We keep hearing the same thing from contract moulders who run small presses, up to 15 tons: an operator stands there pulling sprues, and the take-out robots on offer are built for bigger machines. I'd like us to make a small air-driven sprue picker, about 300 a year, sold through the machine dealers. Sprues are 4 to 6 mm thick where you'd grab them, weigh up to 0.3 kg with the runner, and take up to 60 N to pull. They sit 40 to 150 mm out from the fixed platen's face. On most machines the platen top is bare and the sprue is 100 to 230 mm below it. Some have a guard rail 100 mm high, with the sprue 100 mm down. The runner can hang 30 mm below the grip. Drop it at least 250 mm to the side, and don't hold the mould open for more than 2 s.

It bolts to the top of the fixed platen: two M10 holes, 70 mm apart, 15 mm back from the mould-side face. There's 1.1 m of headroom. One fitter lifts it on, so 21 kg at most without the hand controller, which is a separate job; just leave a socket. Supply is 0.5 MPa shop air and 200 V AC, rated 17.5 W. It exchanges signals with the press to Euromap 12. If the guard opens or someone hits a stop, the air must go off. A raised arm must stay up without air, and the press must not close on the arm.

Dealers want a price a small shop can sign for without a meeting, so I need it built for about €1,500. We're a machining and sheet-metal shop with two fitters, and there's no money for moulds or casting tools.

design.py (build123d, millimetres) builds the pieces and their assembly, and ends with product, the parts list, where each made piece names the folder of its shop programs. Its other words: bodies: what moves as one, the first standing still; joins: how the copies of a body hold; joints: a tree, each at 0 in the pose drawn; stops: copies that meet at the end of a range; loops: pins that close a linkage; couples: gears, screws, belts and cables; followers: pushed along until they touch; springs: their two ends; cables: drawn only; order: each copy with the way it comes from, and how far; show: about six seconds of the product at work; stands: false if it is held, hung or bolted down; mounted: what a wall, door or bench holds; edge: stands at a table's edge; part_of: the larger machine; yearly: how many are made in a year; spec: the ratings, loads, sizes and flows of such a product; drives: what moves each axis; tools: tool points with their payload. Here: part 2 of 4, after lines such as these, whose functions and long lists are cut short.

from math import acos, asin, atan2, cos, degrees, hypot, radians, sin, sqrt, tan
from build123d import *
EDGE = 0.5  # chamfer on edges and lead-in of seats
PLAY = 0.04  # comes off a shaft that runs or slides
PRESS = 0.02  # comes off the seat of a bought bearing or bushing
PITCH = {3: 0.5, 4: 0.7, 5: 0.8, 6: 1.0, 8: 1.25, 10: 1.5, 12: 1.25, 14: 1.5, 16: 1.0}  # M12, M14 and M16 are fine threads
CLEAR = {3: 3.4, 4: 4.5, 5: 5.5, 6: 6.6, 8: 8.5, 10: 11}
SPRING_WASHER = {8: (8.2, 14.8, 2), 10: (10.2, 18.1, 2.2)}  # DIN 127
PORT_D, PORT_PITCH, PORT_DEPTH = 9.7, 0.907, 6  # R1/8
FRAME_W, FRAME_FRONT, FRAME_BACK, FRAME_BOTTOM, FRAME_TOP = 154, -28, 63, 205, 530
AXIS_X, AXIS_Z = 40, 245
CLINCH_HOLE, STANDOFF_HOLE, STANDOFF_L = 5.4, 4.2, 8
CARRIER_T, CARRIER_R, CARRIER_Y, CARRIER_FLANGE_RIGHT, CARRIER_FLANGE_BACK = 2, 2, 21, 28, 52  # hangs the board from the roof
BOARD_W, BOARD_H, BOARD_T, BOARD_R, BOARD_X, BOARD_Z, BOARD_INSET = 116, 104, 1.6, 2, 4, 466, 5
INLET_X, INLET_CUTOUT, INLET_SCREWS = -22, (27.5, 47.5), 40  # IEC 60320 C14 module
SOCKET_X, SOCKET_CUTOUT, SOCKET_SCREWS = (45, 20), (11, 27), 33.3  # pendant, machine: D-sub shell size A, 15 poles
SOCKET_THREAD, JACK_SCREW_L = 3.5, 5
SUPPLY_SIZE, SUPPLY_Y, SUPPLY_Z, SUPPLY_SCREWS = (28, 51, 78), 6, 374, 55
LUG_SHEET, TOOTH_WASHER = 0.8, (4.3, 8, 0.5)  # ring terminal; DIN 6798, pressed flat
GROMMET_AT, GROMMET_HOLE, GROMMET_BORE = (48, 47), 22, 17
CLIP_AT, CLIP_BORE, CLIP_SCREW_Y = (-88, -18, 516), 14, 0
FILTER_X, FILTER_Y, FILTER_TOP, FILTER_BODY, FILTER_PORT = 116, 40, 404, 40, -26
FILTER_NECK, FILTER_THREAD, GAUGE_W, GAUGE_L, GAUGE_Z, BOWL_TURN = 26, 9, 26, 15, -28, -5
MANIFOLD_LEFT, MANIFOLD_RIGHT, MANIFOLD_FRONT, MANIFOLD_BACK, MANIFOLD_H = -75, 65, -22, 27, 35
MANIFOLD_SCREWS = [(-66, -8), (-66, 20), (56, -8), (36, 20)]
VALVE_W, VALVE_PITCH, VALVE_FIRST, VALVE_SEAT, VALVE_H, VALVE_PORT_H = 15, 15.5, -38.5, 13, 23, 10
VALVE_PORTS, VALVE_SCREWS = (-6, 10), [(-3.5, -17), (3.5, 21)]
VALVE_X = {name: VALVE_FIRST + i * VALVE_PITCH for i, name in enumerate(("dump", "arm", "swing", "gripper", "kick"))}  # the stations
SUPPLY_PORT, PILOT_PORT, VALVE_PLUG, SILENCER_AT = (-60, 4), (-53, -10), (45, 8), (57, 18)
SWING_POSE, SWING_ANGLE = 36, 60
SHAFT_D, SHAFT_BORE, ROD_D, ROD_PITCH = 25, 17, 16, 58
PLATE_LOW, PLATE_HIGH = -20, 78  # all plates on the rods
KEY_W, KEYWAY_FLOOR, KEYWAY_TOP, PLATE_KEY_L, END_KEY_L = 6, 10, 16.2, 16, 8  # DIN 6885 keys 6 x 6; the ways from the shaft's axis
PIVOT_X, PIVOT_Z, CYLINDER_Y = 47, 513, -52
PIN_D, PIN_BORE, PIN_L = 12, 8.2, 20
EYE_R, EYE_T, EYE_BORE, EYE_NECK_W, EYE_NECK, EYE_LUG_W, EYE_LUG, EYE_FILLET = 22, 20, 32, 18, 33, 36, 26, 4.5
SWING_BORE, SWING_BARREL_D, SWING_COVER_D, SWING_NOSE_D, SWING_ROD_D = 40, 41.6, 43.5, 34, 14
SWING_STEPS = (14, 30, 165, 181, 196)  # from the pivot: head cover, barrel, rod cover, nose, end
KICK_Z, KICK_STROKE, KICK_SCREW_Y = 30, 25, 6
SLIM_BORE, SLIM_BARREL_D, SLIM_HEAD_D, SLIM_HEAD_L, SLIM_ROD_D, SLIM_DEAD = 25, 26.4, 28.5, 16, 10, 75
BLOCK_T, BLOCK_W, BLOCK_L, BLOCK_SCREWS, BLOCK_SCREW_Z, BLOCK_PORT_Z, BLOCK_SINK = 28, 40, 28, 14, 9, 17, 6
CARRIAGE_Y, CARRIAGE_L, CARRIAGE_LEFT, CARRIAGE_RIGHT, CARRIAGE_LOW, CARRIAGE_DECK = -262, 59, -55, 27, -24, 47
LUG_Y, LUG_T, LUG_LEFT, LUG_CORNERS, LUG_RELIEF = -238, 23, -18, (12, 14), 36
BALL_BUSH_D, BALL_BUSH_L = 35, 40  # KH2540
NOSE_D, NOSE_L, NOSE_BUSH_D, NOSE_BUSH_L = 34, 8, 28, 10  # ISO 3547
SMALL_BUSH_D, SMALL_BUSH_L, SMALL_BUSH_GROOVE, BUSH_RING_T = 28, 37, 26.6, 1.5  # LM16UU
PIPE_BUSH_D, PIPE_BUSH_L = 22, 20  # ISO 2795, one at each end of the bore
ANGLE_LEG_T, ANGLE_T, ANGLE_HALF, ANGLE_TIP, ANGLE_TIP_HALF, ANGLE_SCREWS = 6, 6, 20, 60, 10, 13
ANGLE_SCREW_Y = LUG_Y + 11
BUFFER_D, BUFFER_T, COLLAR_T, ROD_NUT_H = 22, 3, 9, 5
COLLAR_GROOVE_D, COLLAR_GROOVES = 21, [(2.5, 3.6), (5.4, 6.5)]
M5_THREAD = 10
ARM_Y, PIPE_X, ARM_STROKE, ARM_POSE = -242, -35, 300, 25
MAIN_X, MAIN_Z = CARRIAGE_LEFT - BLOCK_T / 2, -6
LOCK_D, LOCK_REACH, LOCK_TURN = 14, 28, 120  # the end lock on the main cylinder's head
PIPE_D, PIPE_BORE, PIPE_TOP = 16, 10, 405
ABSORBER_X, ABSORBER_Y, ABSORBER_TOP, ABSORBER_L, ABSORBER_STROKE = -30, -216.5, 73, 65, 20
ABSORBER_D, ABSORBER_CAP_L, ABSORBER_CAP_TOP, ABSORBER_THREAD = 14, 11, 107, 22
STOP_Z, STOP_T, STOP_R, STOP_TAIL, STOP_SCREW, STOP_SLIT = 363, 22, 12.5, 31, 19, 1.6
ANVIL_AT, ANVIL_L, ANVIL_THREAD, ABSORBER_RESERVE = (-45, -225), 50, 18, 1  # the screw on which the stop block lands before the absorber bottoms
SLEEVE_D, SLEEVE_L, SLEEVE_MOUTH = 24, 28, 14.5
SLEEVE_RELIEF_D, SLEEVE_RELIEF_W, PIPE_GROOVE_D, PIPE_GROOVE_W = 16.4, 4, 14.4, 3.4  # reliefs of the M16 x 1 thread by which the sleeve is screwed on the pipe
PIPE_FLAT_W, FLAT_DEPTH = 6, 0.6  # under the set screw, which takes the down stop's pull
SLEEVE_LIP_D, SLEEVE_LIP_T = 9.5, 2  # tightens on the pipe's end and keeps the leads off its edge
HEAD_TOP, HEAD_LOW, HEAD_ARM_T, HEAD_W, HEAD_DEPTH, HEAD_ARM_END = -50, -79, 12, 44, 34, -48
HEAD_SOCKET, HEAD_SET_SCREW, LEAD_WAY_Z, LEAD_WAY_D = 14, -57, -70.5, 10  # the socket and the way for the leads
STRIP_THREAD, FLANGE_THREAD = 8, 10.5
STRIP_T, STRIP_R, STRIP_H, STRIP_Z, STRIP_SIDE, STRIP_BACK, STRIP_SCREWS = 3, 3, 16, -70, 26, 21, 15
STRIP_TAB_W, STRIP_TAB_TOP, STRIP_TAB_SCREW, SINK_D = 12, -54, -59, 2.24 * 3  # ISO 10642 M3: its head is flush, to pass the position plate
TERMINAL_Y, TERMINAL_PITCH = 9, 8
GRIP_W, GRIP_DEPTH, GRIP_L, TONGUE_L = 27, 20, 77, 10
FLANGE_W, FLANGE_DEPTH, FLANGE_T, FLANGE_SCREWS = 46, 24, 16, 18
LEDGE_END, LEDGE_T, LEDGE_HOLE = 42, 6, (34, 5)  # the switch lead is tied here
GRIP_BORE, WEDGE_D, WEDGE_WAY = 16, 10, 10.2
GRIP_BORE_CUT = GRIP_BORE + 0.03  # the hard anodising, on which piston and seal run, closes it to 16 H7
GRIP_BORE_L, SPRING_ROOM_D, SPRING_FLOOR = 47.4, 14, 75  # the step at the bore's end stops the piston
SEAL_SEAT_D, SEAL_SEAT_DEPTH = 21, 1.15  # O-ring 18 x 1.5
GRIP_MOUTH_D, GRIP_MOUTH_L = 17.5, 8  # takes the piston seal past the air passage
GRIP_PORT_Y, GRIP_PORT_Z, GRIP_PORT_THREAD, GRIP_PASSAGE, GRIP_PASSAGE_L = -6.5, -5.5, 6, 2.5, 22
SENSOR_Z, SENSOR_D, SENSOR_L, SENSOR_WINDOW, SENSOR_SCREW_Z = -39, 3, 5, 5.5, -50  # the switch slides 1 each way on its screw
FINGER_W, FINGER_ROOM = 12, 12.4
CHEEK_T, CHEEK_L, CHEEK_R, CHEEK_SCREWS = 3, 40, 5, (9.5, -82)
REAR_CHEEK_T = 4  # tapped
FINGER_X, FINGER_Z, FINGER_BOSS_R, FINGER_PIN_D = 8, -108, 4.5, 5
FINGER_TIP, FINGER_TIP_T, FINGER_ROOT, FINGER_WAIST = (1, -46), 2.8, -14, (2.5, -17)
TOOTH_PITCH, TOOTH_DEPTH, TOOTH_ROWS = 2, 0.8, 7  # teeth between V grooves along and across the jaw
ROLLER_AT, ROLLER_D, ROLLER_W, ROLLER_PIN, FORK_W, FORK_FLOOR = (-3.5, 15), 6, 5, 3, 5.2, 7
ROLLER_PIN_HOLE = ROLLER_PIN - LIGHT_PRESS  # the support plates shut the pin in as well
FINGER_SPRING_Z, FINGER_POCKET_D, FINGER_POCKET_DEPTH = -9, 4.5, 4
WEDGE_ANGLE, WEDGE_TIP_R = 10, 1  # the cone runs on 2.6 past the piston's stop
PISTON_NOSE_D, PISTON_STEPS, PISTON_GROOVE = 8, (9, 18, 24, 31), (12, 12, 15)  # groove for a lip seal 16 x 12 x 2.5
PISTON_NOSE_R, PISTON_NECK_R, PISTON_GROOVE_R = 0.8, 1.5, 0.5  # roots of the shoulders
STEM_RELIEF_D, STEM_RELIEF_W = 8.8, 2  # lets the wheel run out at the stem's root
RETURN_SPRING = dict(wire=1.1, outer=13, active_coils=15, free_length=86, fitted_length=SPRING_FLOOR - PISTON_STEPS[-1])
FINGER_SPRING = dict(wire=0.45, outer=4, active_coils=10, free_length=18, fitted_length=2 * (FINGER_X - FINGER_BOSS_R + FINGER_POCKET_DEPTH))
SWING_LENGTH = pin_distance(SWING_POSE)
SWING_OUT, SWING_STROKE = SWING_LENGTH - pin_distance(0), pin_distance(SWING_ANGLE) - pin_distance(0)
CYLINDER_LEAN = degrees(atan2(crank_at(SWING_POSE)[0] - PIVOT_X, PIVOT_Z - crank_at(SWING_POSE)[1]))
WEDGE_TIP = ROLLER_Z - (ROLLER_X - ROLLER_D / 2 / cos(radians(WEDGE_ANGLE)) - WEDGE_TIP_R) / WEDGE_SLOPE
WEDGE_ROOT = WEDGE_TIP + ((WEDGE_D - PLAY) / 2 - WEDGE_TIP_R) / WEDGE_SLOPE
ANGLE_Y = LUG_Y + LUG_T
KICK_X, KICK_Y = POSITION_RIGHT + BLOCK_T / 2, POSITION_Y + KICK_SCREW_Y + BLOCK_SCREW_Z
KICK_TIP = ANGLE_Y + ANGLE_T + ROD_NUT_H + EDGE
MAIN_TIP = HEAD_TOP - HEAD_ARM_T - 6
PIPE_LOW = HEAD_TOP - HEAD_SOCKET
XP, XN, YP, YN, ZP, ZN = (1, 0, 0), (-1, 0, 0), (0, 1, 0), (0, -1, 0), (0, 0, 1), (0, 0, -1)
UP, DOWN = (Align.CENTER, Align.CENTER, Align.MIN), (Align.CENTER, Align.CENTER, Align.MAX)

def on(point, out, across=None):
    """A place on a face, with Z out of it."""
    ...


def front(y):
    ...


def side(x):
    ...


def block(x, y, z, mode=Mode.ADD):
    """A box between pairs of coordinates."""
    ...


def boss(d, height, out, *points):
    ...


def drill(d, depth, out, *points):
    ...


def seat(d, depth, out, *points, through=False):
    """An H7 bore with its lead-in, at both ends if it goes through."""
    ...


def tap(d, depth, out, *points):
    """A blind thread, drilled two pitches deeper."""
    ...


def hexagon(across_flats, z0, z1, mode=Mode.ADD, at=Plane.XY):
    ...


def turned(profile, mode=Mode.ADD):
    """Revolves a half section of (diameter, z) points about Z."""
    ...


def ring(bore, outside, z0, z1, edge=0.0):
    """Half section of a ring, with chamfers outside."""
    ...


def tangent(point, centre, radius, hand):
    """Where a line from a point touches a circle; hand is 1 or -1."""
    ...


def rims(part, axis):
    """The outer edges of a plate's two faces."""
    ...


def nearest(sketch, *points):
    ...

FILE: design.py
def make_carriage():
    """From the pipe's plane: rides on both rods, guides the pipe and carries the main cylinder."""
    y0, lug0 = CARRIAGE_Y - ARM_Y, LUG_Y - ARM_Y
    y1, lug1, (left, right) = y0 + CARRIAGE_L, lug0 + LUG_T, LUG_CORNERS
    with BuildPart() as carriage:
        with BuildSketch(front(y0)):
            Polygon((CARRIAGE_LEFT, CARRIAGE_LOW), (CARRIAGE_RIGHT - left, CARRIAGE_LOW), (CARRIAGE_RIGHT, CARRIAGE_LOW + left),
                    (CARRIAGE_RIGHT, CARRIAGE_DECK), (CARRIAGE_LEFT, CARRIAGE_DECK), align=None)
        extrude(amount=CARRIAGE_L, dir=YP)
        with BuildSketch(front(lug0)):
            Polygon((LUG_LEFT, CARRIAGE_DECK), (CARRIAGE_RIGHT, CARRIAGE_DECK), (CARRIAGE_RIGHT, PLATE_HIGH - right), (CARRIAGE_RIGHT - right, PLATE_HIGH),
                    (LUG_LEFT + left, PLATE_HIGH), (LUG_LEFT, PLATE_HIGH - left), align=None)
        extrude(amount=LUG_T, dir=YP)
        drill(LUG_RELIEF, lug0 - y0, YN, (0, y0, ROD_PITCH))
        drill(LUG_RELIEF, y1 - lug1, YP, (0, y1, ROD_PITCH))
        seat(SMALL_BUSH_D, LUG_T, YN, (0, lug0, ROD_PITCH), through=True)
        boss(NOSE_D, NOSE_L, YN, (0, y0, 0))
        chamfer(carriage.faces().sort_by(Axis.Y)[0].edges(), EDGE)
        seat(NOSE_BUSH_D, NOSE_L + CARRIAGE_L, YN, (0, y0 - NOSE_L, 0))
        seat(BALL_BUSH_D - PRESS, BALL_BUSH_L, YP, (0, y1, 0))
        tap(6, ANVIL_THREAD, ZP, (ANVIL_AT[0], ANVIL_AT[1] - ARM_Y, CARRIAGE_DECK))
        seat(PIPE_BUSH_D, CARRIAGE_DECK - CARRIAGE_LOW, ZP, (PIPE_X, 0, CARRIAGE_DECK), through=True)
        drill(ABSORBER_D, ABSORBER_THREAD, ZP, (ABSORBER_X, ABSORBER_Y - ARM_Y, CARRIAGE_DECK))
        drill(ABSORBER_D + 0.5, CARRIAGE_DECK - CARRIAGE_LOW - ABSORBER_THREAD, ZN, (ABSORBER_X, ABSORBER_Y - ARM_Y, CARRIAGE_LOW))
        tap(5, M5_THREAD, XN, *[(CARRIAGE_LEFT, s * BLOCK_SCREWS, MAIN_Z + BLOCK_SCREW_Z) for s in (-1, 1)])
        tap(5, M5_THREAD, XP, *[(CARRIAGE_RIGHT, ANGLE_SCREW_Y - ARM_Y, KICK_Z + s * ANGLE_SCREWS) for s in (-1, 1)])
    return carriage.part


def make_kick_bracket():
    """From the face that the kick cylinder pushes on, at the cylinder's axis."""
    x0 = CARRIAGE_RIGHT - KICK_X
    x1, tip = x0 + ANGLE_LEG_T, ANGLE_TIP - KICK_X
    with BuildPart() as bracket:
        with BuildSketch(front(0)):
            Polygon((x0, -ANGLE_HALF), (x1, -ANGLE_HALF), (tip, -ANGLE_TIP_HALF), (tip, ANGLE_TIP_HALF), (x1, ANGLE_HALF), (x0, ANGLE_HALF), align=None)
        extrude(amount=ANGLE_T, dir=YP)
        block((x0, x1), (-LUG_T, 0), (-ANGLE_HALF, ANGLE_HALF))
        drill(CLEAR[10], ANGLE_T, YN, (0, 0, 0))
        drill(CLEAR[5], ANGLE_LEG_T, XP, *[(x1, ANGLE_SCREW_Y - ANGLE_Y, s * ANGLE_SCREWS) for s in (-1, 1)])
    return bracket.part


COLLAR_PROFILE = ring(SLIM_ROD_D + 0.2, BUFFER_D, 0, COLLAR_T, 1)


def make_kick_collar():
    with BuildPart() as collar:
        turned(COLLAR_PROFILE)
        for groove in COLLAR_GROOVES:
            turned(ring(COLLAR_GROOVE_D, BUFFER_D + 1, *groove), Mode.SUBTRACT)
    return collar.part


# ================================================================ arm
PIPE_PROFILE = [(PIPE_BORE + 1, PIPE_LOW), (PIPE_D - PLAY - 1, PIPE_LOW), (PIPE_D - PLAY, PIPE_LOW + EDGE), (PIPE_D - PLAY, PIPE_TOP - (PIPE_D - PLAY - PIPE_GROOVE_D) / 2),
                (PIPE_GROOVE_D, PIPE_TOP), (PIPE_BORE + 1, PIPE_TOP), (PIPE_BORE, PIPE_TOP - EDGE), (PIPE_BORE, PIPE_LOW + EDGE)]
SLEEVE_SOCKET = PIPE_TOP - STOP_Z - STOP_T
SLEEVE_THREAD = SLEEVE_SOCKET - SLEEVE_RELIEF_W
SLEEVE_PROFILE = [(PIPE_D + 1, 0), (SLEEVE_D - 1, 0), (SLEEVE_D, EDGE), (SLEEVE_D, SLEEVE_L - 1), (SLEEVE_D - 2, SLEEVE_L), (SLEEVE_MOUTH + 2, SLEEVE_L),
                  (SLEEVE_MOUTH, SLEEVE_L - 1), (SLEEVE_MOUTH, SLEEVE_SOCKET + SLEEVE_LIP_T), (SLEEVE_LIP_D, SLEEVE_SOCKET + SLEEVE_LIP_T), (SLEEVE_LIP_D, SLEEVE_SOCKET),
                  (SLEEVE_RELIEF_D, SLEEVE_SOCKET), (SLEEVE_RELIEF_D, SLEEVE_THREAD), (PIPE_D, SLEEVE_THREAD), (PIPE_D, EDGE)]
PIPE_GROOVE = (STOP_Z + STOP_T, STOP_Z + STOP_T + PIPE_GROOVE_W)


def make_side_pipe():
    with BuildPart() as pipe:
        turned(PIPE_PROFILE)
        turned(ring(PIPE_GROOVE_D, PIPE_D + 1, *PIPE_GROOVE), Mode.SUBTRACT)
        block((-PIPE_D, PIPE_D), (FLAT_DEPTH - PIPE_D / 2, -PIPE_D), [HEAD_SET_SCREW + s * PIPE_FLAT_W / 2 for s in (-1, 1)], Mode.SUBTRACT)
    return pipe.part


def make_hose_sleeve():
    with BuildPart() as sleeve:
        turned(SLEEVE_PROFILE)
    return sleeve.part


def make_stop_block():
    with BuildPart() as stop:
        with BuildSketch():
            Circle(STOP_R)
            Rectangle(2 * STOP_R, STOP_TAIL, align=(Align.CENTER, Align.MIN))
        extrude(amount=STOP_T)
        chamfer(rims(stop, Axis.Z), EDGE)
        seat(PIPE_D, STOP_T, ZP, (0, 0, STOP_T), through=True)
        drill(CLEAR[6], STOP_R, XP, (STOP_R, STOP_SCREW, STOP_T / 2))
        drill(6, STOP_R, XN, (-STOP_R, STOP_SCREW, STOP_T / 2))
        block((-STOP_SLIT / 2, STOP_SLIT / 2), (0, STOP_TAIL), (0, STOP_T), Mode.SUBTRACT)
    return stop.part


def make_end_bracket():
    """On the pipe's axis: joins pipe and piston rod, and caps the gripper's bore."""
    half = HEAD_DEPTH / 2
    with BuildPart() as bracket:
        block((-HEAD_W / 2, HEAD_W / 2), (-half, half), (HEAD_LOW, HEAD_TOP))
        block((HEAD_ARM_END, 0), (-half, half), (HEAD_TOP - HEAD_ARM_T, HEAD_TOP))
        chamfer(bracket.faces().sort_by(Axis.Z)[-1].edges(), EDGE)
        seat(PIPE_D, HEAD_SOCKET, ZP, (0, 0, HEAD_TOP))
        drill(LEAD_WAY_D + 1, HEAD_TOP - LEAD_WAY_Z + LEAD_WAY_D / 2 + EDGE, ZP, (0, 0, HEAD_TOP))
        drill(LEAD_WAY_D, half, YP, (0, half, LEAD_WAY_Z))
        drill(CLEAR[10], HEAD_ARM_T, ZP, (MAIN_X - PIPE_X, 0, HEAD_TOP))
        drill(5, half, YN, (0, -half, HEAD_SET_SCREW))
        tap(4, STRIP_THREAD, YN, *[(s * STRIP_SCREWS, -half, STRIP_Z) for s in (-1, 1)])
        tap(3, STRIP_THREAD, YN, (STRIP_SCREWS, -half, STRIP_TAB_SCREW))
        tap(4, FLANGE_THREAD, ZN, *[(s * FLANGE_SCREWS, 0, HEAD_LOW) for s in (-1, 1)])
    return bracket.part


TERMINAL_SCREWS = [TERMINAL_Y + s * TERMINAL_PITCH / 2 for s in (-1, 1)]


def make_terminal_bracket():
    y0 = -HEAD_DEPTH / 2
    with BuildPart() as strip:
        with BuildSketch() as angle:
            Polygon((-HEAD_W / 2, y0 - STRIP_T), (STRIP_SIDE + STRIP_T, y0 - STRIP_T), (STRIP_SIDE + STRIP_T, STRIP_BACK), (STRIP_SIDE, STRIP_BACK),
                    (STRIP_SIDE, y0), (-HEAD_W / 2, y0), align=None)
            fillet(nearest(angle, (STRIP_SIDE, y0)), STRIP_R)
            fillet(nearest(angle, (STRIP_SIDE + STRIP_T, y0 - STRIP_T)), STRIP_R + STRIP_T)
        extrude(amount=STRIP_H / 2, both=True)
        block([STRIP_SCREWS + s * STRIP_TAB_W / 2 for s in (-1, 1)], (y0 - STRIP_T, y0), (0, STRIP_TAB_TOP - STRIP_Z))
        drill(CLEAR[4], STRIP_T, YP, *[(s * STRIP_SCREWS, y0, 0) for s in (-1, 1)])
        with Locations(on((STRIP_SCREWS, y0 - STRIP_T, STRIP_TAB_SCREW - STRIP_Z), YN)):
            CounterSinkHole(CLEAR[3] / 2, SINK_D / 2, STRIP_T, 90)
        drill(3, STRIP_T, XN, *[(STRIP_SIDE, y, 0) for y in TERMINAL_SCREWS])
    return strip.part


# ================================================================ gripper
def make_gripper_body():
    with BuildPart() as body:
        block((-FLANGE_W / 2, FLANGE_W / 2), (-FLANGE_DEPTH / 2, FLANGE_DEPTH / 2), (-FLANGE_T, 0))
        block((0, LEDGE_END), (-FLANGE_DEPTH / 2, FLANGE_DEPTH / 2), (-FLANGE_T, LEDGE_T - FLANGE_T))
        block((-GRIP_W / 2, GRIP_W / 2), (-GRIP_DEPTH / 2, GRIP_DEPTH / 2), (-GRIP_L, 0))
        block((-GRIP_W / 2, GRIP_W / 2), (-FINGER_ROOM / 2, FINGER_ROOM / 2), (-GRIP_L - TONGUE_L, 0))
        drill(SEAL_SEAT_D, SEAL_SEAT_DEPTH, ZP, (0, 0, 0))
        drill(GRIP_MOUTH_D, GRIP_MOUTH_L, ZP, (0, 0, 0))
        seat(GRIP_BORE_CUT, GRIP_BORE_L - GRIP_MOUTH_L, ZP, (0, 0, -GRIP_MOUTH_L))
        drill(SPRING_ROOM_D, SPRING_FLOOR, ZP, (0, 0, 0))
        drill(WEDGE_WAY, GRIP_L + TONGUE_L, ZP, (0, 0, 0))
        drill(CLEAR[4], FLANGE_T, ZP, *[(s * FLANGE_SCREWS, 0, 0) for s in (-1, 1)])
        drill(CLEAR[5], LEDGE_T, ZN, (*LEDGE_HOLE, -FLANGE_T))
        tap(5, GRIP_PORT_THREAD, XN, (-FLANGE_W / 2, GRIP_PORT_Y, GRIP_PORT_Z))
        drill(GRIP_PASSAGE, GRIP_PASSAGE_L, XN, (-FLANGE_W / 2, GRIP_PORT_Y, GRIP_PORT_Z))
        drill(SENSOR_WINDOW, GRIP_W / 2, XP, (GRIP_W / 2, 0, SENSOR_Z))
        drill(3, GRIP_W / 2, XP, (GRIP_W / 2, 0, SENSOR_SCREW_Z))
        drill(CLEAR[3], FINGER_ROOM, YN, *[(s * CHEEK_SCREWS[0], -FINGER_ROOM / 2, CHEEK_SCREWS[1]) for s in (-1, 1)])
    return body.part


CHEEK_HOLES = [(s * x, z) for x, z in (CHEEK_SCREWS, (FINGER_X, FINGER_Z)) for s in (-1, 1)]


def support_plate(hole, thickness):
    with BuildPart() as plate:
        with BuildSketch() as outline:
            with Locations((0, -GRIP_L - 0.3)):
                Rectangle(GRIP_W, CHEEK_L, align=(Align.CENTER, Align.MAX))
            fillet(outline.vertices().group_by(Axis.Y)[0], CHEEK_R)
            with Locations(*CHEEK_HOLES):
                Circle(hole / 2, mode=Mode.SUBTRACT)
        extrude(amount=thickness)
    return plate.part


def make_front_support_plate():
    return support_plate(3.2, CHEEK_T)


def make_rear_support_plate():
    return support_plate(3, REAR_CHEEK_T)


JAW = (Vector(-FINGER_BOSS_R, FINGER_ROOT) - Vector(*FINGER_TIP)).normalized()
JAW_FACE = Plane(origin=(FINGER_TIP[0], 0, FINGER_TIP[1]), x_dir=(JAW.X, 0, JAW.Y), z_dir=(-JAW.Y, 0, JAW.X))  # X from the tip up the jaw, Z out of it
TOOTH_CROSS = [TOOTH_PITCH * (i + 1) for i in range(TOOTH_ROWS)]
TOOTH_ALONG = [TOOTH_PITCH * i - FINGER_W / 2 for i in range(1, FINGER_W // TOOTH_PITCH)]


def make_finger():
    """About its pivot, open; the jaw faces -X."""
    r, (tail_x, tail_z), tail_r = FINGER_BOSS_R, ROLLER_AT, ROLLER_D / 2
    tip, root = Vector(*FINGER_TIP), Vector(-r, FINGER_ROOT)
    inner, outer = tangent((-r, 0), ROLLER_AT, tail_r, -1), tangent((r, r / 2), ROLLER_AT, tail_r, 1)
    with BuildPart() as finger:
        with BuildSketch(front(-FINGER_W / 2)) as outline:
            with BuildLine():
                Polyline(inner, (-r, 0), root, tip, tip + Vector(FINGER_TIP_T, 0), FINGER_WAIST, (r, -r), (r, r / 2), outer)
                ThreePointArc(outer, (tail_x, tail_z + tail_r), inner)
            make_face()
            fillet(nearest(outline, FINGER_WAIST, (r, -r), (r, r / 2)), 8)
        extrude(amount=FINGER_W, dir=YP)
        for plane, places, length in ((Plane.XZ.offset(-FINGER_W), TOOTH_CROSS, 2 * FINGER_W), (Plane.YZ.offset(-1), TOOTH_ALONG, TOOTH_CROSS[-1] + 1)):
            with BuildSketch(Plane(JAW_FACE.location * plane.location)):
                with Locations(*[(place, 0) for place in places]):
                    RegularPolygon(TOOTH_DEPTH, 4)
            extrude(amount=length, mode=Mode.SUBTRACT)
        seat(FINGER_PIN_D, FINGER_W, YN, (0, -FINGER_W / 2, 0), through=True)
        drill(ROLLER_PIN_HOLE, FINGER_W, YN, (tail_x, -FINGER_W / 2, tail_z))
        block((-3 * r, 3 * r), (-FORK_W / 2, FORK_W / 2), (FORK_FLOOR, tail_z + tail_r), Mode.SUBTRACT)
        drill(FINGER_POCKET_D, FINGER_POCKET_DEPTH, XN, (-r, 0, FINGER_SPRING_Z))
    return finger.part


PISTON_D, STEM_TOP = GRIP_BORE - PLAY, PISTON_STEPS[3] + STEM_RELIEF_W
PISTON_PROFILE = [(0, 0), (PISTON_NOSE_D - 1, 0), (PISTON_NOSE_D, -EDGE), (PISTON_NOSE_D, -PISTON_STEPS[0]), (PISTON_D - 1, -PISTON_STEPS[0]),
                  (PISTON_D, -PISTON_STEPS[0] - EDGE), (PISTON_D, -PISTON_GROOVE[1]), (PISTON_GROOVE[0], -PISTON_GROOVE[1]), (PISTON_GROOVE[0], -PISTON_GROOVE[2]),
                  (PISTON_D, -PISTON_GROOVE[2]), (PISTON_D, -PISTON_STEPS[1]), (WEDGE_D, -PISTON_STEPS[1]), (WEDGE_D, -PISTON_STEPS[2]), (PISTON_D, -PISTON_STEPS[2]),
                  (PISTON_D, -PISTON_STEPS[3] + 0.3), (PISTON_D - 0.6, -PISTON_STEPS[3]), (STEM_RELIEF_D, -PISTON_STEPS[3]), (STEM_RELIEF_D, -STEM_TOP),
                  (WEDGE_D - PLAY, -STEM_TOP), (WEDGE_D - PLAY, WEDGE_ROOT), (2 * WEDGE_TIP_R, WEDGE_TIP), (0, WEDGE_TIP)]
ROLLER_PROFILE = ring(ROLLER_PIN + PLAY, ROLLER_D, 0, ROLLER_W, 0.3)
PIVOT_COLLAR_PROFILE = ring(3.1, FINGER_PIN_D - PLAY, 0, FINGER_ROOM, 0.3)


def make_wedge_piston():
    """The lower land stands before the switch while a sprue is held; shut on nothing, it runs past and lands on the bore's step."""
    with BuildPart() as piston:
        turned(PISTON_PROFILE)
        for d, z, radius in ((PISTON_NOSE_D, PISTON_STEPS[0], PISTON_NOSE_R), *[(WEDGE_D, z, PISTON_NECK_R) for z in PISTON_STEPS[1:3]],
                             *[(PISTON_GROOVE[0], z, PISTON_GROOVE_R) for z in PISTON_GROOVE[1:]], *[(STEM_RELIEF_D, z, PISTON_GROOVE_R) for z in (PISTON_STEPS[3], STEM_TOP)]):
            fillet(piston.edges().filter_by(GeomType.CIRCLE).sort_by_distance((0, d / 2, -z))[0], radius)
    return piston.part


def make_roller():
    with BuildPart() as roller:
        turned(ROLLER_PROFILE)
    return roller.part


def make_pivot_collar():
    with BuildPart() as collar:
        turned(PIVOT_COLLAR_PROFILE)
    return collar.part


def make_ring(bore, outside, width, edge=0.0):
    """Washers, bushings, bearing rings and springs."""
    with BuildPart() as piece:
        turned(ring(bore, outside, 0, width, edge))
    return piece.part


def make_return_spring():
    return make_ring(RETURN_SPRING["outer"] - 2 * RETURN_SPRING["wire"], RETURN_SPRING["outer"], RETURN_SPRING["fitted_length"])


def make_finger_spring():
    return make_ring(FINGER_SPRING["outer"] - 2 * FINGER_SPRING["wire"], FINGER_SPRING["outer"], FINGER_SPRING["fitted_length"])


# ================================================================ standard parts
def shank(d, length):
    return [(0, -length), (d - 1.2 * min(PITCH[d], 1), -length), (d, -length + 0.6 * min(PITCH[d], 1)), (d, 0)]


def make_cap_screw(d, length):
    head, key = {3: (5.5, 2.5), 4: (7, 3), 5: (8.5, 4), 6: (10, 5), 8: (13, 6), 10: (16, 8)}[d]  # ISO 4762
    with BuildPart() as screw:
        turned(shank(d, length) + [(head, 0), (head, 0.9 * d), (head - 0.2 * d, d), (0, d)])
        hexagon(key, 0.45 * d, d, Mode.SUBTRACT)
    return screw.part


def make_button_screw(d, length):
    head, height, key = {3: (5.7, 1.65, 2), 4: (7.6, 2.2, 2.5), 8: (14, 4.4, 5)}[d]  # ISO 7380
    with BuildPart() as screw:
        with BuildSketch(Plane.XZ):
            with BuildLine():
                Polyline((0.65 * key, height), (0, height), *[(a / 2, z) for a, z in shank(d, length)], (head / 2, 0), (head / 2, 0.15 * height))
                RadiusArc((head / 2, 0.15 * height), (0.65 * key, height), -0.6 * head)
            make_face()
        revolve(axis=Axis.Z)
        hexagon(key, 0.35 * height, height, Mode.SUBTRACT)
    return screw.part


def make_countersunk_screw(length):
    with BuildPart() as screw:
        turned(shank(3, length)[:-1] + [(3, (3 - SINK_D) / 2), (SINK_D, 0), (0, 0)])
        hexagon(2, -1.1, 0, Mode.SUBTRACT)
    return screw.part


def make_set_screw(d, length):
    with BuildPart() as screw:
        turned(shank(d, length) + [(0, 0)])
        hexagon(d / 2, -0.39 * length, 0, Mode.SUBTRACT)
    return screw.part


def make_nut(d, across_flats, height, collar=0.0):
    with BuildPart() as nut:
        hexagon(across_flats, 0, height)
        turned([(0, 0), (across_flats, 0), (1.16 * across_flats, 0.06 * across_flats), (1.16 * across_flats, height - 0.06 * across_flats),
                (across_flats, height), (0, height)], Mode.INTERSECT)
        if collar:
            turned([(0, height), (0.94 * across_flats, height), (0.8 * across_flats, height + collar), (0, height + collar)])
        drill(d, height + collar, ZN, (0, 0, 0))
    return nut.part


def make_spring_washer(d):
    with BuildPart() as washer:
        turned(ring(*SPRING_WASHER[d][:2], 0, SPRING_WASHER[d][2]))
        block((-0.4, 0.4), (0, 2 * d), (0, d), Mode.SUBTRACT)
    return washer.part


def make_circlip(groove, outside, thickness):
    """DIN 471."""
    with BuildPart() as clip:
        with BuildSketch():
            with Locations((0, -0.6)):
                Circle(outside / 2)
            with Locations((0, groove / 2 + 1.5)):
                RectangleRounded(11, 5, 1.5)
            Circle(groove / 2, mode=Mode.SUBTRACT)
            Rectangle(2, outside, align=(Align.CENTER, Align.MIN), mode=Mode.SUBTRACT)
            with Locations((-3, groove / 2 + 2), (3, groove / 2 + 2)):
                Circle(1, mode=Mode.SUBTRACT)
        extrude(amount=thickness)
    return clip.part


def make_o_ring(bore, cord):
    with BuildPart() as seal:
        Torus((bore + cord) / 2, cord / 2)
    return seal.part


def make_lip_seal():
    """From its heel; the lips face the air, and the outer one is drawn into the bore's wall."""
    inside = PISTON_GROOVE[0]
    with BuildPart() as seal:
        turned([(inside, EDGE), (inside + 1, 0), (GRIP_BORE - 0.4, 0), (GRIP_BORE + 0.6, 2.2), (GRIP_BORE - 0.4, 2.5), (inside + 2, 1.2), (inside + 1, 2.5), (inside, 2.5)])
    return seal.part


def make_key(length, round_ends):
    """DIN 6885, lying along X."""
    with BuildPart() as key:
        with BuildSketch():
            SlotOverall(length, KEY_W) if round_ends else Rectangle(length, KEY_W)
        extrude(amount=KEY_W)
    return key.part


def make_threaded_rod(d, length):
    with BuildPart() as rod:
        turned(shank(d, length) + [(0, 0)])
    return rod.part


def make_clinch_nut():
    with BuildPart() as nut:
        turned([(4, -0.9), (CLINCH_HOLE, -0.9), (CLINCH_HOLE, 0), (7.9, 0), (7.9, 2), (4, 2)])
    return nut.part


def make_rod_bushing():
    """LM16UU, with a circlip groove at each side of the lug."""
    a, b = (SMALL_BUSH_L - LUG_T) / 2, (SMALL_BUSH_L + LUG_T) / 2
    with BuildPart() as bushing:
        turned(ring(ROD_D, SMALL_BUSH_D, 0, SMALL_BUSH_L, EDGE))
        turned(ring(SMALL_BUSH_GROOVE, SMALL_BUSH_D + 1, a - BUSH_RING_T - 0.1, a), Mode.SUBTRACT)
        turned(ring(SMALL_BUSH_GROOVE, SMALL_BUSH_D + 1, b, b + BUSH_RING_T + 0.1), Mode.SUBTRACT)
    return bushing.part


# ================================================================ bought units
def port(point, out):
    drill(PORT_D, PORT_DEPTH + 0.5, out, point)


def needle(point, out):
    """A cushion needle with its lock nut."""
    hexagon(10, -2, 2, at=Plane(on(point, out)))
    boss(6, 3.5, out, point)
    hexagon(2.5, 1.5, 3.5, Mode.SUBTRACT, Plane(on(point, out)))


SWING_ROOM = (SWING_STEPS[1] + 2, SWING_STEPS[2] - 2)
SWING_PORTS = [(-SWING_COVER_D / 2, 0, -(a + b) / 2) for a, b in (SWING_STEPS[:2], SWING_STEPS[2:4])]


def make_swing_cylinder():
    """About its pivot; the rod leaves toward -Z."""
    head, barrel, cover, nose, end = (-z for z in SWING_STEPS)
    with BuildPart() as case:
        turned([(0, head), (SWING_COVER_D - 2, head), (SWING_COVER_D, head - 1), (SWING_COVER_D, barrel + 1), (SWING_BARREL_D - 1, barrel), (SWING_BARREL_D, barrel - 1),
                (SWING_BARREL_D, cover + 1), (SWING_BARREL_D - 1, cover), (SWING_COVER_D, cover - 1), (SWING_COVER_D, nose + 1), (SWING_COVER_D - 2, nose),
                (SWING_NOSE_D, nose), (SWING_NOSE_D, end + 1), (SWING_NOSE_D - 2, end), (0, end)])
        with BuildSketch(front(-PIN_L / 2)):
            Circle(PIN_D)
            Rectangle(2 * PIN_D, -head + 1, align=(Align.CENTER, Align.MAX))
        extrude(amount=PIN_L, dir=YP)
        seat(PIN_D, PIN_L, YN, (0, -PIN_L / 2, 0), through=True)
        drill(SWING_BORE, SWING_ROOM[1] - SWING_ROOM[0], ZP, (0, 0, -SWING_ROOM[0]))
        drill(SWING_ROD_D + PLAY, SWING_STEPS[4] - SWING_ROOM[1], ZN, (0, 0, end))
        for (x, y, z), way in zip(SWING_PORTS, (ZP, ZN)):
            port((x, y, z), XN)
            drill(4, 12, XN, (x, y, z))
            drill(3, 12, way, (x + 10, y, z))
            needle((0, x, z), YN)
    return case.part


def make_swing_piston_rod():
    """From the centre of the rod eye."""
    top = SWING_LENGTH - SWING_ROOM[0] - SWING_OUT
    low, tip, shoulder = top - (SWING_ROOM[1] - SWING_ROOM[0] - SWING_STROKE), EYE_NECK - 13, EYE_NECK + 16
    with BuildPart() as rod:
        turned([(0, tip), (11, tip), (12, tip + EDGE), (12, shoulder), (SWING_ROD_D, shoulder), (SWING_ROD_D, low), (SWING_BORE - PLAY, low), (SWING_BORE - PLAY, top), (0, top)])
        for s in (-1, 1):
            block((-10, 10), (s * 6, s * 10), (shoulder, shoulder + 7), Mode.SUBTRACT)
    return rod.part


SLIM_ROOM, SLIM_PISTON = BLOCK_L + 2, SLIM_DEAD - BLOCK_L - SLIM_HEAD_L - 4

def slim_ports(stroke, head_turn):
    """Rod-side and head-side port of a block cylinder, each with its way out."""
    out = Vector(XN).rotate(Axis.Z, head_turn)
    out = (round(out.X), round(out.Y), 0)
    return [((-BLOCK_T / 2, 0, BLOCK_PORT_Z), XN), (tuple(Vector(out) * SLIM_HEAD_D / 2 + Vector(0, 0, SLIM_DEAD + stroke - SLIM_HEAD_L / 2)), out)]


def slim_cylinder(stroke, head_turn):
    """Block-mounted, 25 bore; the rod leaves toward -Z and the block lies on its +X face."""
    top = SLIM_DEAD + stroke
    head = top - SLIM_HEAD_L
    (rod_port, rod_out), (head_port, head_out) = slim_ports(stroke, head_turn)
    with BuildPart() as case:
        Box(BLOCK_T, BLOCK_W, BLOCK_L, align=UP)
        chamfer(case.edges().filter_by(Axis.Z), 1)
        turned([(0, BLOCK_L), (SLIM_BARREL_D + 1, BLOCK_L), (SLIM_BARREL_D + 1, BLOCK_L + 2), (SLIM_BARREL_D, BLOCK_L + 3), (SLIM_BARREL_D, head), (SLIM_BARREL_D - 1, head + EDGE),
                (SLIM_HEAD_D, head + 1), (SLIM_HEAD_D, top - 1), (SLIM_HEAD_D - 2, top), (SLIM_HEAD_D - 6, top), (SLIM_HEAD_D - 7, top - EDGE), (0, top - EDGE)])
        drill(SLIM_BORE, stroke + SLIM_PISTON, ZN, (0, 0, SLIM_ROOM))
        drill(SLIM_ROD_D + PLAY, SLIM_ROOM, ZN, (0, 0, 0))
        screws = [(-BLOCK_T / 2, s * BLOCK_SCREWS, BLOCK_SCREW_Z) for s in (-1, 1)]
        drill(CLEAR[5], BLOCK_T, XN, *screws)
        drill(9.5, BLOCK_SINK, XN, *screws)
        for point, out, way in ((rod_port, rod_out, ZN), (head_port, head_out, ZP)):
            port(point, out)
            drill(3, 8, out, point)
            drill(2, 14, way, Vector(point) - Vector(out) * 7.2)
        head_needle = Vector(head_out).rotate(Axis.Z, 90)
        head_needle = (round(head_needle.X), round(head_needle.Y), 0)
        for point, out in (((0, -BLOCK_W / 2, BLOCK_L - 8), YN), (Vector(head_needle) * (SLIM_HEAD_D / 2 - 1) + Vector(0, 0, head_port[2]), head_needle)):
            boss(9, 1.5, out, point)
            hexagon(4, -1, 1.5, Mode.SUBTRACT, Plane(on(point, out)))
    return case.part


def slim_rod(stroke, out, tip):
    low = SLIM_ROOM + stroke - out
    with BuildPart() as rod:
        turned([(0, tip), (SLIM_ROD_D - 1.4, tip), (SLIM_ROD_D, tip + 0.7), (SLIM_ROD_D, low), (SLIM_BORE - PLAY, low), (SLIM_BORE - PLAY, low + SLIM_PISTON), (0, low + SLIM_PISTON)])
    return rod.part


def make_kick_cylinder():
    return slim_cylinder(KICK_STROKE, 0)


def make_kick_piston_rod():
    return slim_rod(KICK_STROKE, 0, KICK_Y - KICK_TIP)


def make_main_cylinder():
    """A spring drops the end lock's pin into the piston when the arm is up; air at the head's port lifts it out."""
    with BuildPart() as case:
        add(slim_cylinder(ARM_STROKE, 90))
        with Locations(Pos(0, 0, SLIM_DEAD + ARM_STROKE - SLIM_HEAD_L / 2) * Rot(0, 0, LOCK_TURN) * Rot(0, 90, 0)):
            Cylinder(LOCK_D / 2, LOCK_REACH - 4, align=UP)
            Cylinder(LOCK_D / 2 - 2, LOCK_REACH, align=UP)
    return case.part


def make_main_piston_rod():
    return slim_rod(ARM_STROKE, ARM_POSE, MAIN_TIP - MAIN_Z)


ELBOW_Z, ELBOW_REACH = 10, 22


def make_flow_control():
    """The stem: thread, hexagon, lock nut and knob."""
    with BuildPart() as stem:
        turned([(0, -PORT_DEPTH), (PORT_D, -PORT_DEPTH), (PORT_D, 0), (13, 0), (13, 3), (9, 3), (9, 20), (11, 20), (11, 22), (5, 22),
                (5, 23), (8.5, 23), (8.5, 27), (7, 28), (0, 28)])
        hexagon(11, 17, 20)
        drill(4, PORT_DEPTH + ELBOW_Z + 2, ZN, (0, 0, -PORT_DEPTH))
        drill(3, 5, XP, (5, 0, ELBOW_Z))
    return stem.part


def make_flow_elbow(tube):
    """The swivel body round the stem; the tube leaves along X."""
    with BuildPart() as elbow:
        turned(ring(0, 14.5, 3, 17, 1))
        boss(tube + 6, ELBOW_REACH - 3, XP, (0, 0, ELBOW_Z))
        boss(tube + 2, ELBOW_REACH, XP, (0, 0, ELBOW_Z))
        boss(tube + 6, 1, XP, (ELBOW_REACH - 1, 0, ELBOW_Z))
        drill(9, 20, ZN, (0, 0, 0))
        drill(tube, 12, XP, (ELBOW_REACH, 0, ELBOW_Z))
        drill(3, ELBOW_REACH, XP, (ELBOW_REACH, 0, ELBOW_Z))
    return elbow.part


def make_gripper_elbow():
    with BuildPart() as elbow:
        turned([(0, -4), (5, -4), (5, 0), (9, 0), (9, 12), (7, 13), (0, 13)])
        hexagon(8, 0, 3)
        boss(9, 15, XP, (0, 0, 8))
        drill(4, 9, XP, (15, 0, 8))
        drill(2.5, 15, XP, (15, 0, 8))
        drill(2.5, 13, ZN, (0, 0, -4))
    return elbow.part


def make_switch_band(barrel):
    """The strap, with the links of its buckle and its folded end."""
    r = barrel / 2
    with BuildPart() as band:
        turned(ring(barrel, barrel + 1, 0, 8))
        for start, arc, height, width in ((28, 8, 1.8, 6), (39, 8, 1.8, 9), (50, 8, 1.8, 6), (68, 30, 1, 9)):
            with BuildSketch(Plane.XZ.rotated((0, 0, start))) as link:
                with Locations((r + 0.25, 4)):
                    Rectangle(height - 0.25, width, align=(Align.MIN, Align.CENTER))
            revolve(link.sketch, Axis.Z, arc)
    return band.part


def make_band_switch(barrel):
    """A reed switch in its holder, on the +X side of the band."""
    r = barrel / 2
    with BuildPart() as switch:
        block((r + 0.5, r + 7), (-3.5, 3.5), (-13, 11))
        block((r + 0.5, r + 9), (-5, 5), (-4, 4))
        boss(4, 14, YP, (r + 5, 0, 0))
        boss(6.5, 2.5, YP, (r + 5, 13, 0))
    return switch.part


def make_shock_absorber():
    with BuildPart() as case:
        turned(ring(0, ABSORBER_D, -ABSORBER_L, 0, 1))
        drill(9, ABSORBER_STROKE + 8, ZP, (0, 0, -6))
        drill(4 + PLAY, 6, ZP, (0, 0, 0))
    return case.part


def make_absorber_plunger():
    top = ABSORBER_CAP_TOP - ABSORBER_TOP
    with BuildPart() as plunger:
        turned([(0, -14), (9 - PLAY, -14), (9 - PLAY, -6), (4, -6), (4, top - ABSORBER_CAP_L), (12, top - ABSORBER_CAP_L), (12, top - 3), (8, top), (0, top)])
    return plunger.part


LEVER_SCREW_L, LEVER_HUB_L, LEVER_L, LEVER_RISE = 25, 23, 62, 16


def make_clamp_lever():
    """The handle points along X and rises from the work."""
    with BuildPart() as lever:
        turned(shank(6, LEVER_SCREW_L) + [(10.5, 0), (10.5, 4), (13, 4.5), (14, LEVER_HUB_L - 3), (11, LEVER_HUB_L), (0, LEVER_HUB_L)])
        with BuildSketch(side(0)) as root:
            with Locations((0, LEVER_HUB_L - 7)):
                RectangleRounded(12, 11, 3.5)
        with BuildSketch(side(LEVER_L - 3)) as end:
            with Locations((0, LEVER_HUB_L - 7 + LEVER_RISE)):
                RectangleRounded(8, 7, 2.8)
        loft([root.sketch, end.sketch])
        with Locations(Pos(LEVER_L - 5, 0, LEVER_HUB_L - 8 + LEVER_RISE) * Rot(0, -16, 0)):
            knob = Box(16, 9.5, 10, mode=Mode.PRIVATE)
        add(knob.solid().fillet(4, knob.edges()))
    return lever.part


def make_sprue_switch():
    """On the gripper's side: Z out of it, X down the arm."""
    with BuildPart() as switch:
        block((-5, 15), (-4, 4), (0, 4))
        boss(SENSOR_D, SENSOR_L, ZN, (0, 0, 0))
        with BuildSketch():
            with Locations((SENSOR_Z - SENSOR_SCREW_Z, 0)):
                SlotCenterToCenter(2, 3.2)
        extrude(amount=4, mode=Mode.SUBTRACT)
    return switch.part


def make_terminal_block():
    with BuildPart() as terminal:
        block((-1.5 * TERMINAL_PITCH + 1, 1.5 * TERMINAL_PITCH - 1), (-8, 8), (0, 7))
        poles = [i * TERMINAL_PITCH for i in (-1, 0, 1)]
        towers = [(x, y, 7) for x in poles for y in (-5, 5)]
        boss(5.6, 6, ZP, *towers)
        drill(3.6, 4, ZP, *[(x, y, 13) for x, y, _ in towers])
        drill(3.2, 5, YP, *[(x, 8, 3.5) for x in poles])
        drill(3.2, 5, YN, *[(x, -8, 3.5) for x in poles])
        drill(3.2, 7, ZN, *[(s * TERMINAL_PITCH / 2, 0, 0) for s in (-1, 1)])
    return terminal.part


def make_filter_regulator():
    """From its shoulder; the gauge faces +X, air flows toward -Y."""
    half = FILTER_BODY / 2
    with BuildPart() as unit:
        with BuildSketch() as plan:
            Rectangle(FILTER_BODY, FILTER_BODY)
            chamfer(plan.vertices(), 4)
        extrude(amount=-38)
        chamfer(unit.faces().sort_by(Axis.Z)[-1].edges(), 2)
        with BuildSketch(Plane.XY.offset(-38)):
            RectangleRounded(FILTER_BODY + 4, FILTER_BODY + 4, 7)
        extrude(amount=-10)
        with BuildSketch(Plane.XY.offset(-48)):
            RectangleRounded(FILTER_BODY + 1, FILTER_BODY + 1, 9)
        extrude(amount=-10)
        boss(FILTER_NECK, FILTER_THREAD, ZP, (0, 0, 0))
        boss(FILTER_NECK - 4, 15, ZP, (0, 0, 0))
        for s, out in ((-1, YN), (1, YP)):
            face = s * half
            block((face, face + s), (-12, 12), (-11, -6))  # side rib
            block((-9, 9), (face, face - 1.5 * s), (FILTER_PORT - 9, FILTER_PORT + 9), Mode.SUBTRACT)
            boss(14, 1.5, out, (0, face - 1.5 * s, FILTER_PORT))
            port((0, face, FILTER_PORT), out)
            block((-6.5, 6.5), (face + 2 * s, face - s), (-46.5, -41.5), Mode.SUBTRACT)  # window of the bowl's bayonet
            block((-2, 2), (face + s, face - s), (-46.5, -41.5))
            for hand in (-1, 1):
                block((2.5 * hand, 7 * hand), (face, face - 1.5 * s), (-12, -7.5), Mode.SUBTRACT)
                for x, z in (((12.5, 13.2), (-21, -2)), ((12.5, 15.5), (-21.7, -21)), ((14.8, 15.5), (-34, -21)), ((12.5, 15.5), (-34.7, -34)),
                             ((12.5, 13.2), (-38, -34)), ((7, 12.5), (-9.7, -9))):  # seams of the covers
                    block([hand * v for v in x], (face, face - 0.6 * s), z, Mode.SUBTRACT)
        block((half, half + 3), (-8, 8), (-56, -50))  # the bowl's latch
        with BuildSketch(side(half)):
            with Locations((0, GAUGE_Z)):
                Rectangle(GAUGE_W - 1, GAUGE_W - 1)
        extrude(amount=GAUGE_L)
        for x in ((half, half + GAUGE_L - 2.5), (half + GAUGE_L - 2, half + GAUGE_L)):  # case and bezel
            block(x, (-GAUGE_W / 2, GAUGE_W / 2), (GAUGE_Z - GAUGE_W / 2, GAUGE_Z + GAUGE_W / 2))
        drill(21, 1.5, XP, (half + GAUGE_L, 0, GAUGE_Z))
        boss(3, 1, XP, *[(half + GAUGE_L, s * 10, GAUGE_Z + s * 10) for s in (-1, 1)])
        with BuildSketch(Plane(on((half + GAUGE_L - 1.5, 0, GAUGE_Z), XP))) as ticks:
            with PolarLocations(8.5, 11, -45, 270, endpoint=True):
                Rectangle(2, 0.4)
        extrude(ticks.sketch, amount=-0.3, mode=Mode.SUBTRACT)
        with BuildSketch(Plane(on((half + GAUGE_L - 1.5, 0, GAUGE_Z), XP))) as hand:
            Circle(1.5)
            Polygon((0, -1), (0, 1), (-7, -1.5), align=None)
        extrude(hand.sketch, amount=1)
        drill(5, FILTER_BODY, YN, (0, -half, FILTER_PORT))
    return unit.part


def make_regulator_knob():
    with BuildPart() as knob:
        turned([(0, 15), (FILTER_NECK - 0.2, 15), (FILTER_NECK - 1, 38), (FILTER_NECK - 5, 40), (0, 40)])
        with PolarLocations(FILTER_NECK / 2 + 1, 8):
            with Locations((0, 0, 20)):
                Cylinder(2.5, 20, align=UP, mode=Mode.SUBTRACT)
    return knob.part


def make_filter_bowl():
    with BuildPart() as bowl:
        turned([(0, -58), (39, -58), (39, -105), (8, -108), (8, -116), (0, -116)])
        for turn in range(BOWL_TURN, BOWL_TURN + 360, 90):  # four bulged faces, each with a sight slot
            with Locations(Rot(0, 0, turn) * Pos(-7, 0, -58)):
                Cylinder(24.5, 60, align=DOWN, mode=Mode.INTERSECT)
        drill(28, 42, ZP, (0, 0, -60))
        with PolarLocations(17.5, 4, BOWL_TURN):
            with Locations((0, 0, -79)):
                Box(4, 4, 34, mode=Mode.SUBTRACT)
    return bowl.part


def make_regulator_nut():
    with BuildPart() as nut:
        turned([(FILTER_NECK, 0), (35, 0), (35, 2), (31, 2), (31, 6), (FILTER_NECK, 6)])
        with PolarLocations(16, 8):
            with Locations((0, 0, 2)):
                Box(3, 4, 4, align=UP, mode=Mode.SUBTRACT)
    return nut.part


BRANCH_Z, BRANCH_X, BRANCH_H = 17, (-12, 6), 31


def make_branch_elbow():
    """Z out of the port, Y up; two 8 mm outlets."""
    with BuildPart() as elbow:
        turned([(0, -PORT_DEPTH), (PORT_D, -PORT_DEPTH), (PORT_D, 0), (13, 0), (13, BRANCH_Z), (0, BRANCH_Z)])
        hexagon(14, 0, 5)
        with BuildSketch(Plane.XY.offset(BRANCH_Z - 6)) as web:
            Polygon((BRANCH_X[0] - 3, -8), (BRANCH_X[1] + 3, -8), (BRANCH_X[1] + 6, 2), (BRANCH_X[1] + 6, 16), (BRANCH_X[0] - 6, 16), (BRANCH_X[0] - 6, 2), align=None)
            fillet(web.vertices().group_by(Axis.Y)[0], 4)
        extrude(amount=12)
        for x in BRANCH_X:
            boss(13, 16, YP, (x, 0, BRANCH_Z))
            boss(16, 13, YP, (x, 15, BRANCH_Z))
            boss(11, 2, YP, (x, BRANCH_H - 3, BRANCH_Z))
            boss(15, 1.5, YP, (x, BRANCH_H - 1.5, BRANCH_Z))
            drill(8, 14, YP, (x, BRANCH_H, BRANCH_Z))
            drill(5, BRANCH_H, YP, (x, BRANCH_H, BRANCH_Z))
        block([sum(BRANCH_X) / 2 + s for s in (-0.6, 0.6)], (-8, 16), (BRANCH_Z, BRANCH_Z + 7.5))  # rib and eye between the outlets
        boss(6, 7.5, ZP, (sum(BRANCH_X) / 2, 12, BRANCH_Z))
        drill(3.2, 14, ZP, (sum(BRANCH_X) / 2, 12, BRANCH_Z + 7.5))
        drill(5, BRANCH_X[1] - BRANCH_X[0], XP, (BRANCH_X[1], 0, BRANCH_Z))
        drill(5, PORT_DEPTH + BRANCH_Z, ZN, (0, 0, -PORT_DEPTH))
    return elbow.part


REDUCER_H = 22


def make_reducer():
    with BuildPart() as reducer:
        turned([(3, -14), (8, -14), (8, 7), (11, 9), (11, 19), (7, 19), (7, 21), (10, 21), (10, REDUCER_H), (4, REDUCER_H), (4, 12), (3, 12)])
    return reducer.part


def make_inlet_fitting():
    with BuildPart() as fitting:
        turned([(0, -PORT_DEPTH), (PORT_D, -PORT_DEPTH), (PORT_D, 0), (13, 0), (13, 17), (10, 17), (10, 19), (14, 19), (14, 20), (0, 20)])
        hexagon(14, 0, 7)
        drill(8, 14, ZP, (0, 0, 20))
        drill(5, 20 + PORT_DEPTH, ZP, (0, 0, 20))
    return fitting.part


def make_valve_manifold():
    """A plug-in base for five valves between two end blocks; the first station feeds and vents the other four."""
    left, right = VALVE_X["dump"] - VALVE_PITCH / 2, VALVE_X["kick"] + VALVE_PITCH / 2
    depth = (MANIFOLD_FRONT, MANIFOLD_BACK)
    with BuildPart() as manifold:
        block((MANIFOLD_LEFT, MANIFOLD_RIGHT), depth, (0, MANIFOLD_H))
        chamfer(manifold.edges().filter_by(Axis.Z), 1.5)
        block((left, right), depth, (VALVE_SEAT, MANIFOLD_H), Mode.SUBTRACT)
        for x in (MANIFOLD_LEFT + 1, MANIFOLD_RIGHT - 15):
            block((x, x + 9), (MANIFOLD_FRONT - 4, MANIFOLD_FRONT), (3, 21))
        for x in (MANIFOLD_LEFT + 11, MANIFOLD_RIGHT - 17):  # seams of the end blocks
            block((x, x + 0.6), (MANIFOLD_FRONT, MANIFOLD_FRONT + 0.6), (0, MANIFOLD_H), Mode.SUBTRACT)
            block((x, x + 0.6), depth, (MANIFOLD_H - 0.6, MANIFOLD_H), Mode.SUBTRACT)
        block((MANIFOLD_RIGHT - 4, MANIFOLD_RIGHT), (-10, 20), (0, 8), Mode.SUBTRACT)
        for (x, y), tube in ((SUPPLY_PORT, 8), (PILOT_PORT, 4)):
            boss(tube + 6, 6, ZP, (x, y, MANIFOLD_H))
            drill(tube, 14, ZP, (x, y, MANIFOLD_H + 6))
        block((VALVE_PLUG[0] - 4, VALVE_PLUG[0] + 4), (VALVE_PLUG[1] - 4, VALVE_PLUG[1] + 4), (MANIFOLD_H, MANIFOLD_H + 11))
        port((*SILENCER_AT, MANIFOLD_H), ZP)
        drill(CLEAR[4], MANIFOLD_H, ZN, *[(x, y, 0) for x, y in MANIFOLD_SCREWS])
        drill(8, MANIFOLD_H - 12, ZP, *[(x, y, MANIFOLD_H) for x, y in MANIFOLD_SCREWS])
        drill(3, 9, ZP, *[(x + dx, y, VALVE_SEAT) for x in VALVE_X.values() for dx, y in VALVE_SCREWS])
    return manifold.part


def make_valve(solenoids, tube, ports=2):
    half = VALVE_W / 2
    with BuildPart() as valve:
        block((-half, half), (MANIFOLD_FRONT, MANIFOLD_BACK + 12 * solenoids), (0, VALVE_H))
        chamfer(valve.edges().filter_by(Axis.Y), 0.8)
        block((-half, half), (MANIFOLD_BACK, MANIFOLD_BACK + 0.6), (VALVE_H - 2, VALVE_H), Mode.SUBTRACT)
        for y in VALVE_PORTS[:ports]:
            hexagon(11, 0, 6, at=Plane(on((0, y, VALVE_H), ZP)))
            boss(tube + 4, VALVE_PORT_H, ZP, (0, y, VALVE_H))
            drill(tube, 14, ZP, (0, y, VALVE_H + VALVE_PORT_H))
        drill(3.2, VALVE_H, ZN, *[(x, y, 0) for x, y in VALVE_SCREWS])
        drill(6, 4, ZP, *[(x, y, VALVE_H) for x, y in VALVE_SCREWS])
    return valve.part


def make_silencer():
    with BuildPart() as silencer:
        turned([(0, -PORT_DEPTH), (PORT_D, -PORT_DEPTH), (PORT_D, 0), (10, 0), (10, 2), (14, 2), (14, 6), (12, 7), (0, 7)])
    return silencer.part


def make_tube_clip():
    """A nylon P-clip, about the bundle; its tab lies on the wall."""
    wall, screw = -FRAME_W / 2 - CLIP_AT[0], CLIP_SCREW_Y - CLIP_AT[1]
    with BuildPart() as clip:
        with BuildSketch():
            Circle(CLIP_BORE / 2 + 1.5)
            Polygon((5, 0), (wall, 0), (wall, screw + 6), (wall - 3, screw + 6), (wall - 3, 8), (5, 6), align=None)
            Circle(CLIP_BORE / 2, mode=Mode.SUBTRACT)
        extrude(amount=7, both=True)
        drill(CLEAR[4], 3, XP, (wall, screw, 0))
    return clip.part


def make_grommet(sheet):
    with BuildPart() as grommet:
        turned([(GROMMET_BORE, 2), (GROMMET_HOLE + 3, 2), (GROMMET_HOLE + 3, 0), (GROMMET_HOLE, 0), (GROMMET_HOLE, -sheet), (GROMMET_HOLE + 2, -sheet),
                (GROMMET_HOLE, -sheet - 2), (GROMMET_BORE, -sheet - 2)])
    return grommet.part


def make_cable_bush(hole):
    """A nylon bush for a tube's mouth; the flange lies on the work."""
    with BuildPart() as bush:
        turned([(hole - 2, 0.5), (hole - 1, 1), (hole + 4, 1), (hole + 4, 0), (hole + 0.08, 0), (hole + 0.08, -7), (hole - 1, -8), (hole - 2, -8)])
    return bush.part


def make_power_supply():
    """On the left wall; the terminals face up."""
    depth, width, height = SUPPLY_SIZE
    with BuildPart() as supply:
        block((0, depth), (-width / 2, width / 2), (-height / 2, height / 2))
        block((4, 18), (-20, 20), (height / 2, height / 2 + 12))
        drill(3.5, 6, ZP, *[(11, y, height / 2 + 12) for y in (-16, -8, 0, 8, 16)])
        drill(3, 5, XN, *[(0, 0, s * SUPPLY_SCREWS / 2) for s in (-1, 1)])
    return supply.part


def make_power_inlet():
    """Inlet, fuse drawer and switch in one module; Z out of the panel."""
    width, height = INLET_CUTOUT[0] - 1, INLET_CUTOUT[1] - 1
    with BuildPart() as inlet:
        with BuildSketch():
            RectangleRounded(INLET_SCREWS + 9, height + 5, 4)
        extrude(amount=3)
        with BuildSketch():
            RectangleRounded(width, height, 1.5)
        extrude(amount=-24)
        block((-11.5, 11.5), (-21, -5), (-13, 3), Mode.SUBTRACT)
        block((-9, 9), (10, 21), (3, 6))
        block((-10, 10), (-2, 6), (3, 4))
        drill(CLEAR[3], 3, ZN, *[(s * INLET_SCREWS / 2, 0, 0) for s in (-1, 1)])
    return inlet.part


def make_socket():
    """A 15-pole D-sub with threaded inserts; its flange lies behind the panel, Z out."""
    inserts = [(0, s * SOCKET_SCREWS / 2, 0) for s in (-1, 1)]
    with BuildPart() as socket:
        with BuildSketch():
            RectangleRounded(12.5, 39.1, 1.5)
        extrude(amount=-1)
        boss(5.4, SOCKET_THREAD, ZN, *inserts)
        with BuildSketch() as shell:
            Polygon((-4, -12.5), (4, -11), (4, 11), (-4, 12.5), align=None)
            fillet(shell.vertices(), 2)
        extrude(amount=6)
        block((-5, 5), (-13, 13), (-8, 0))
        drill(3, SOCKET_THREAD, ZP, *inserts)
    return socket.part


def make_jack_screw():
    """Holds the socket, and takes the locking screw of its plug."""
    with BuildPart() as post:
        turned(shank(3, JACK_SCREW_L) + [(0, 0)])
        hexagon(5, 0, 4.5)
        drill(2.5, 3.5, ZP, (0, 0, 4.5))
    return post.part


def make_ring_terminal():
    with BuildPart() as lug:
        with BuildSketch():
            Circle(4.5)
            Rectangle(4, 14, align=(Align.CENTER, Align.MAX))
            Circle(2.15, mode=Mode.SUBTRACT)
        extrude(amount=LUG_SHEET)
        block((-2, 2), (-14, -8), (LUG_SHEET, 4))
    return lug.part


# ================================================================ places
SWING = Pos(AXIS_X, 0, AXIS_Z) * Rot(0, SWING_POSE, 0)
ARM = SWING * Pos(PIPE_X, ARM_Y, 0)
GRIPPER = ARM * Pos(0, 0, HEAD_LOW)
BARREL = Pos(PIVOT_X, CYLINDER_Y, PIVOT_Z) * Rot(0, -CYLINDER_LEAN, 0)
EYE = BARREL * Pos(0, 0, -SWING_LENGTH)
KICK = SWING * on((KICK_X, KICK_Y, KICK_Z), YN, XN)
MAIN = SWING * Pos(MAIN_X, ARM_Y, MAIN_Z)
ABSORBER = SWING * Pos(ABSORBER_X, ABSORBER_Y, ABSORBER_TOP)
FILTER = Pos(FILTER_X, FILTER_Y, FILTER_TOP)
BRANCH = FILTER * on((0, -FILTER_BODY / 2, FILTER_PORT), YN)
REDUCER = BRANCH * on((BRANCH_X[0], BRANCH_H, BRANCH_Z), YP)
BOARD = on((BOARD_X, CARRIER_Y + STANDOFF_L, BOARD_Z), YP, XN)
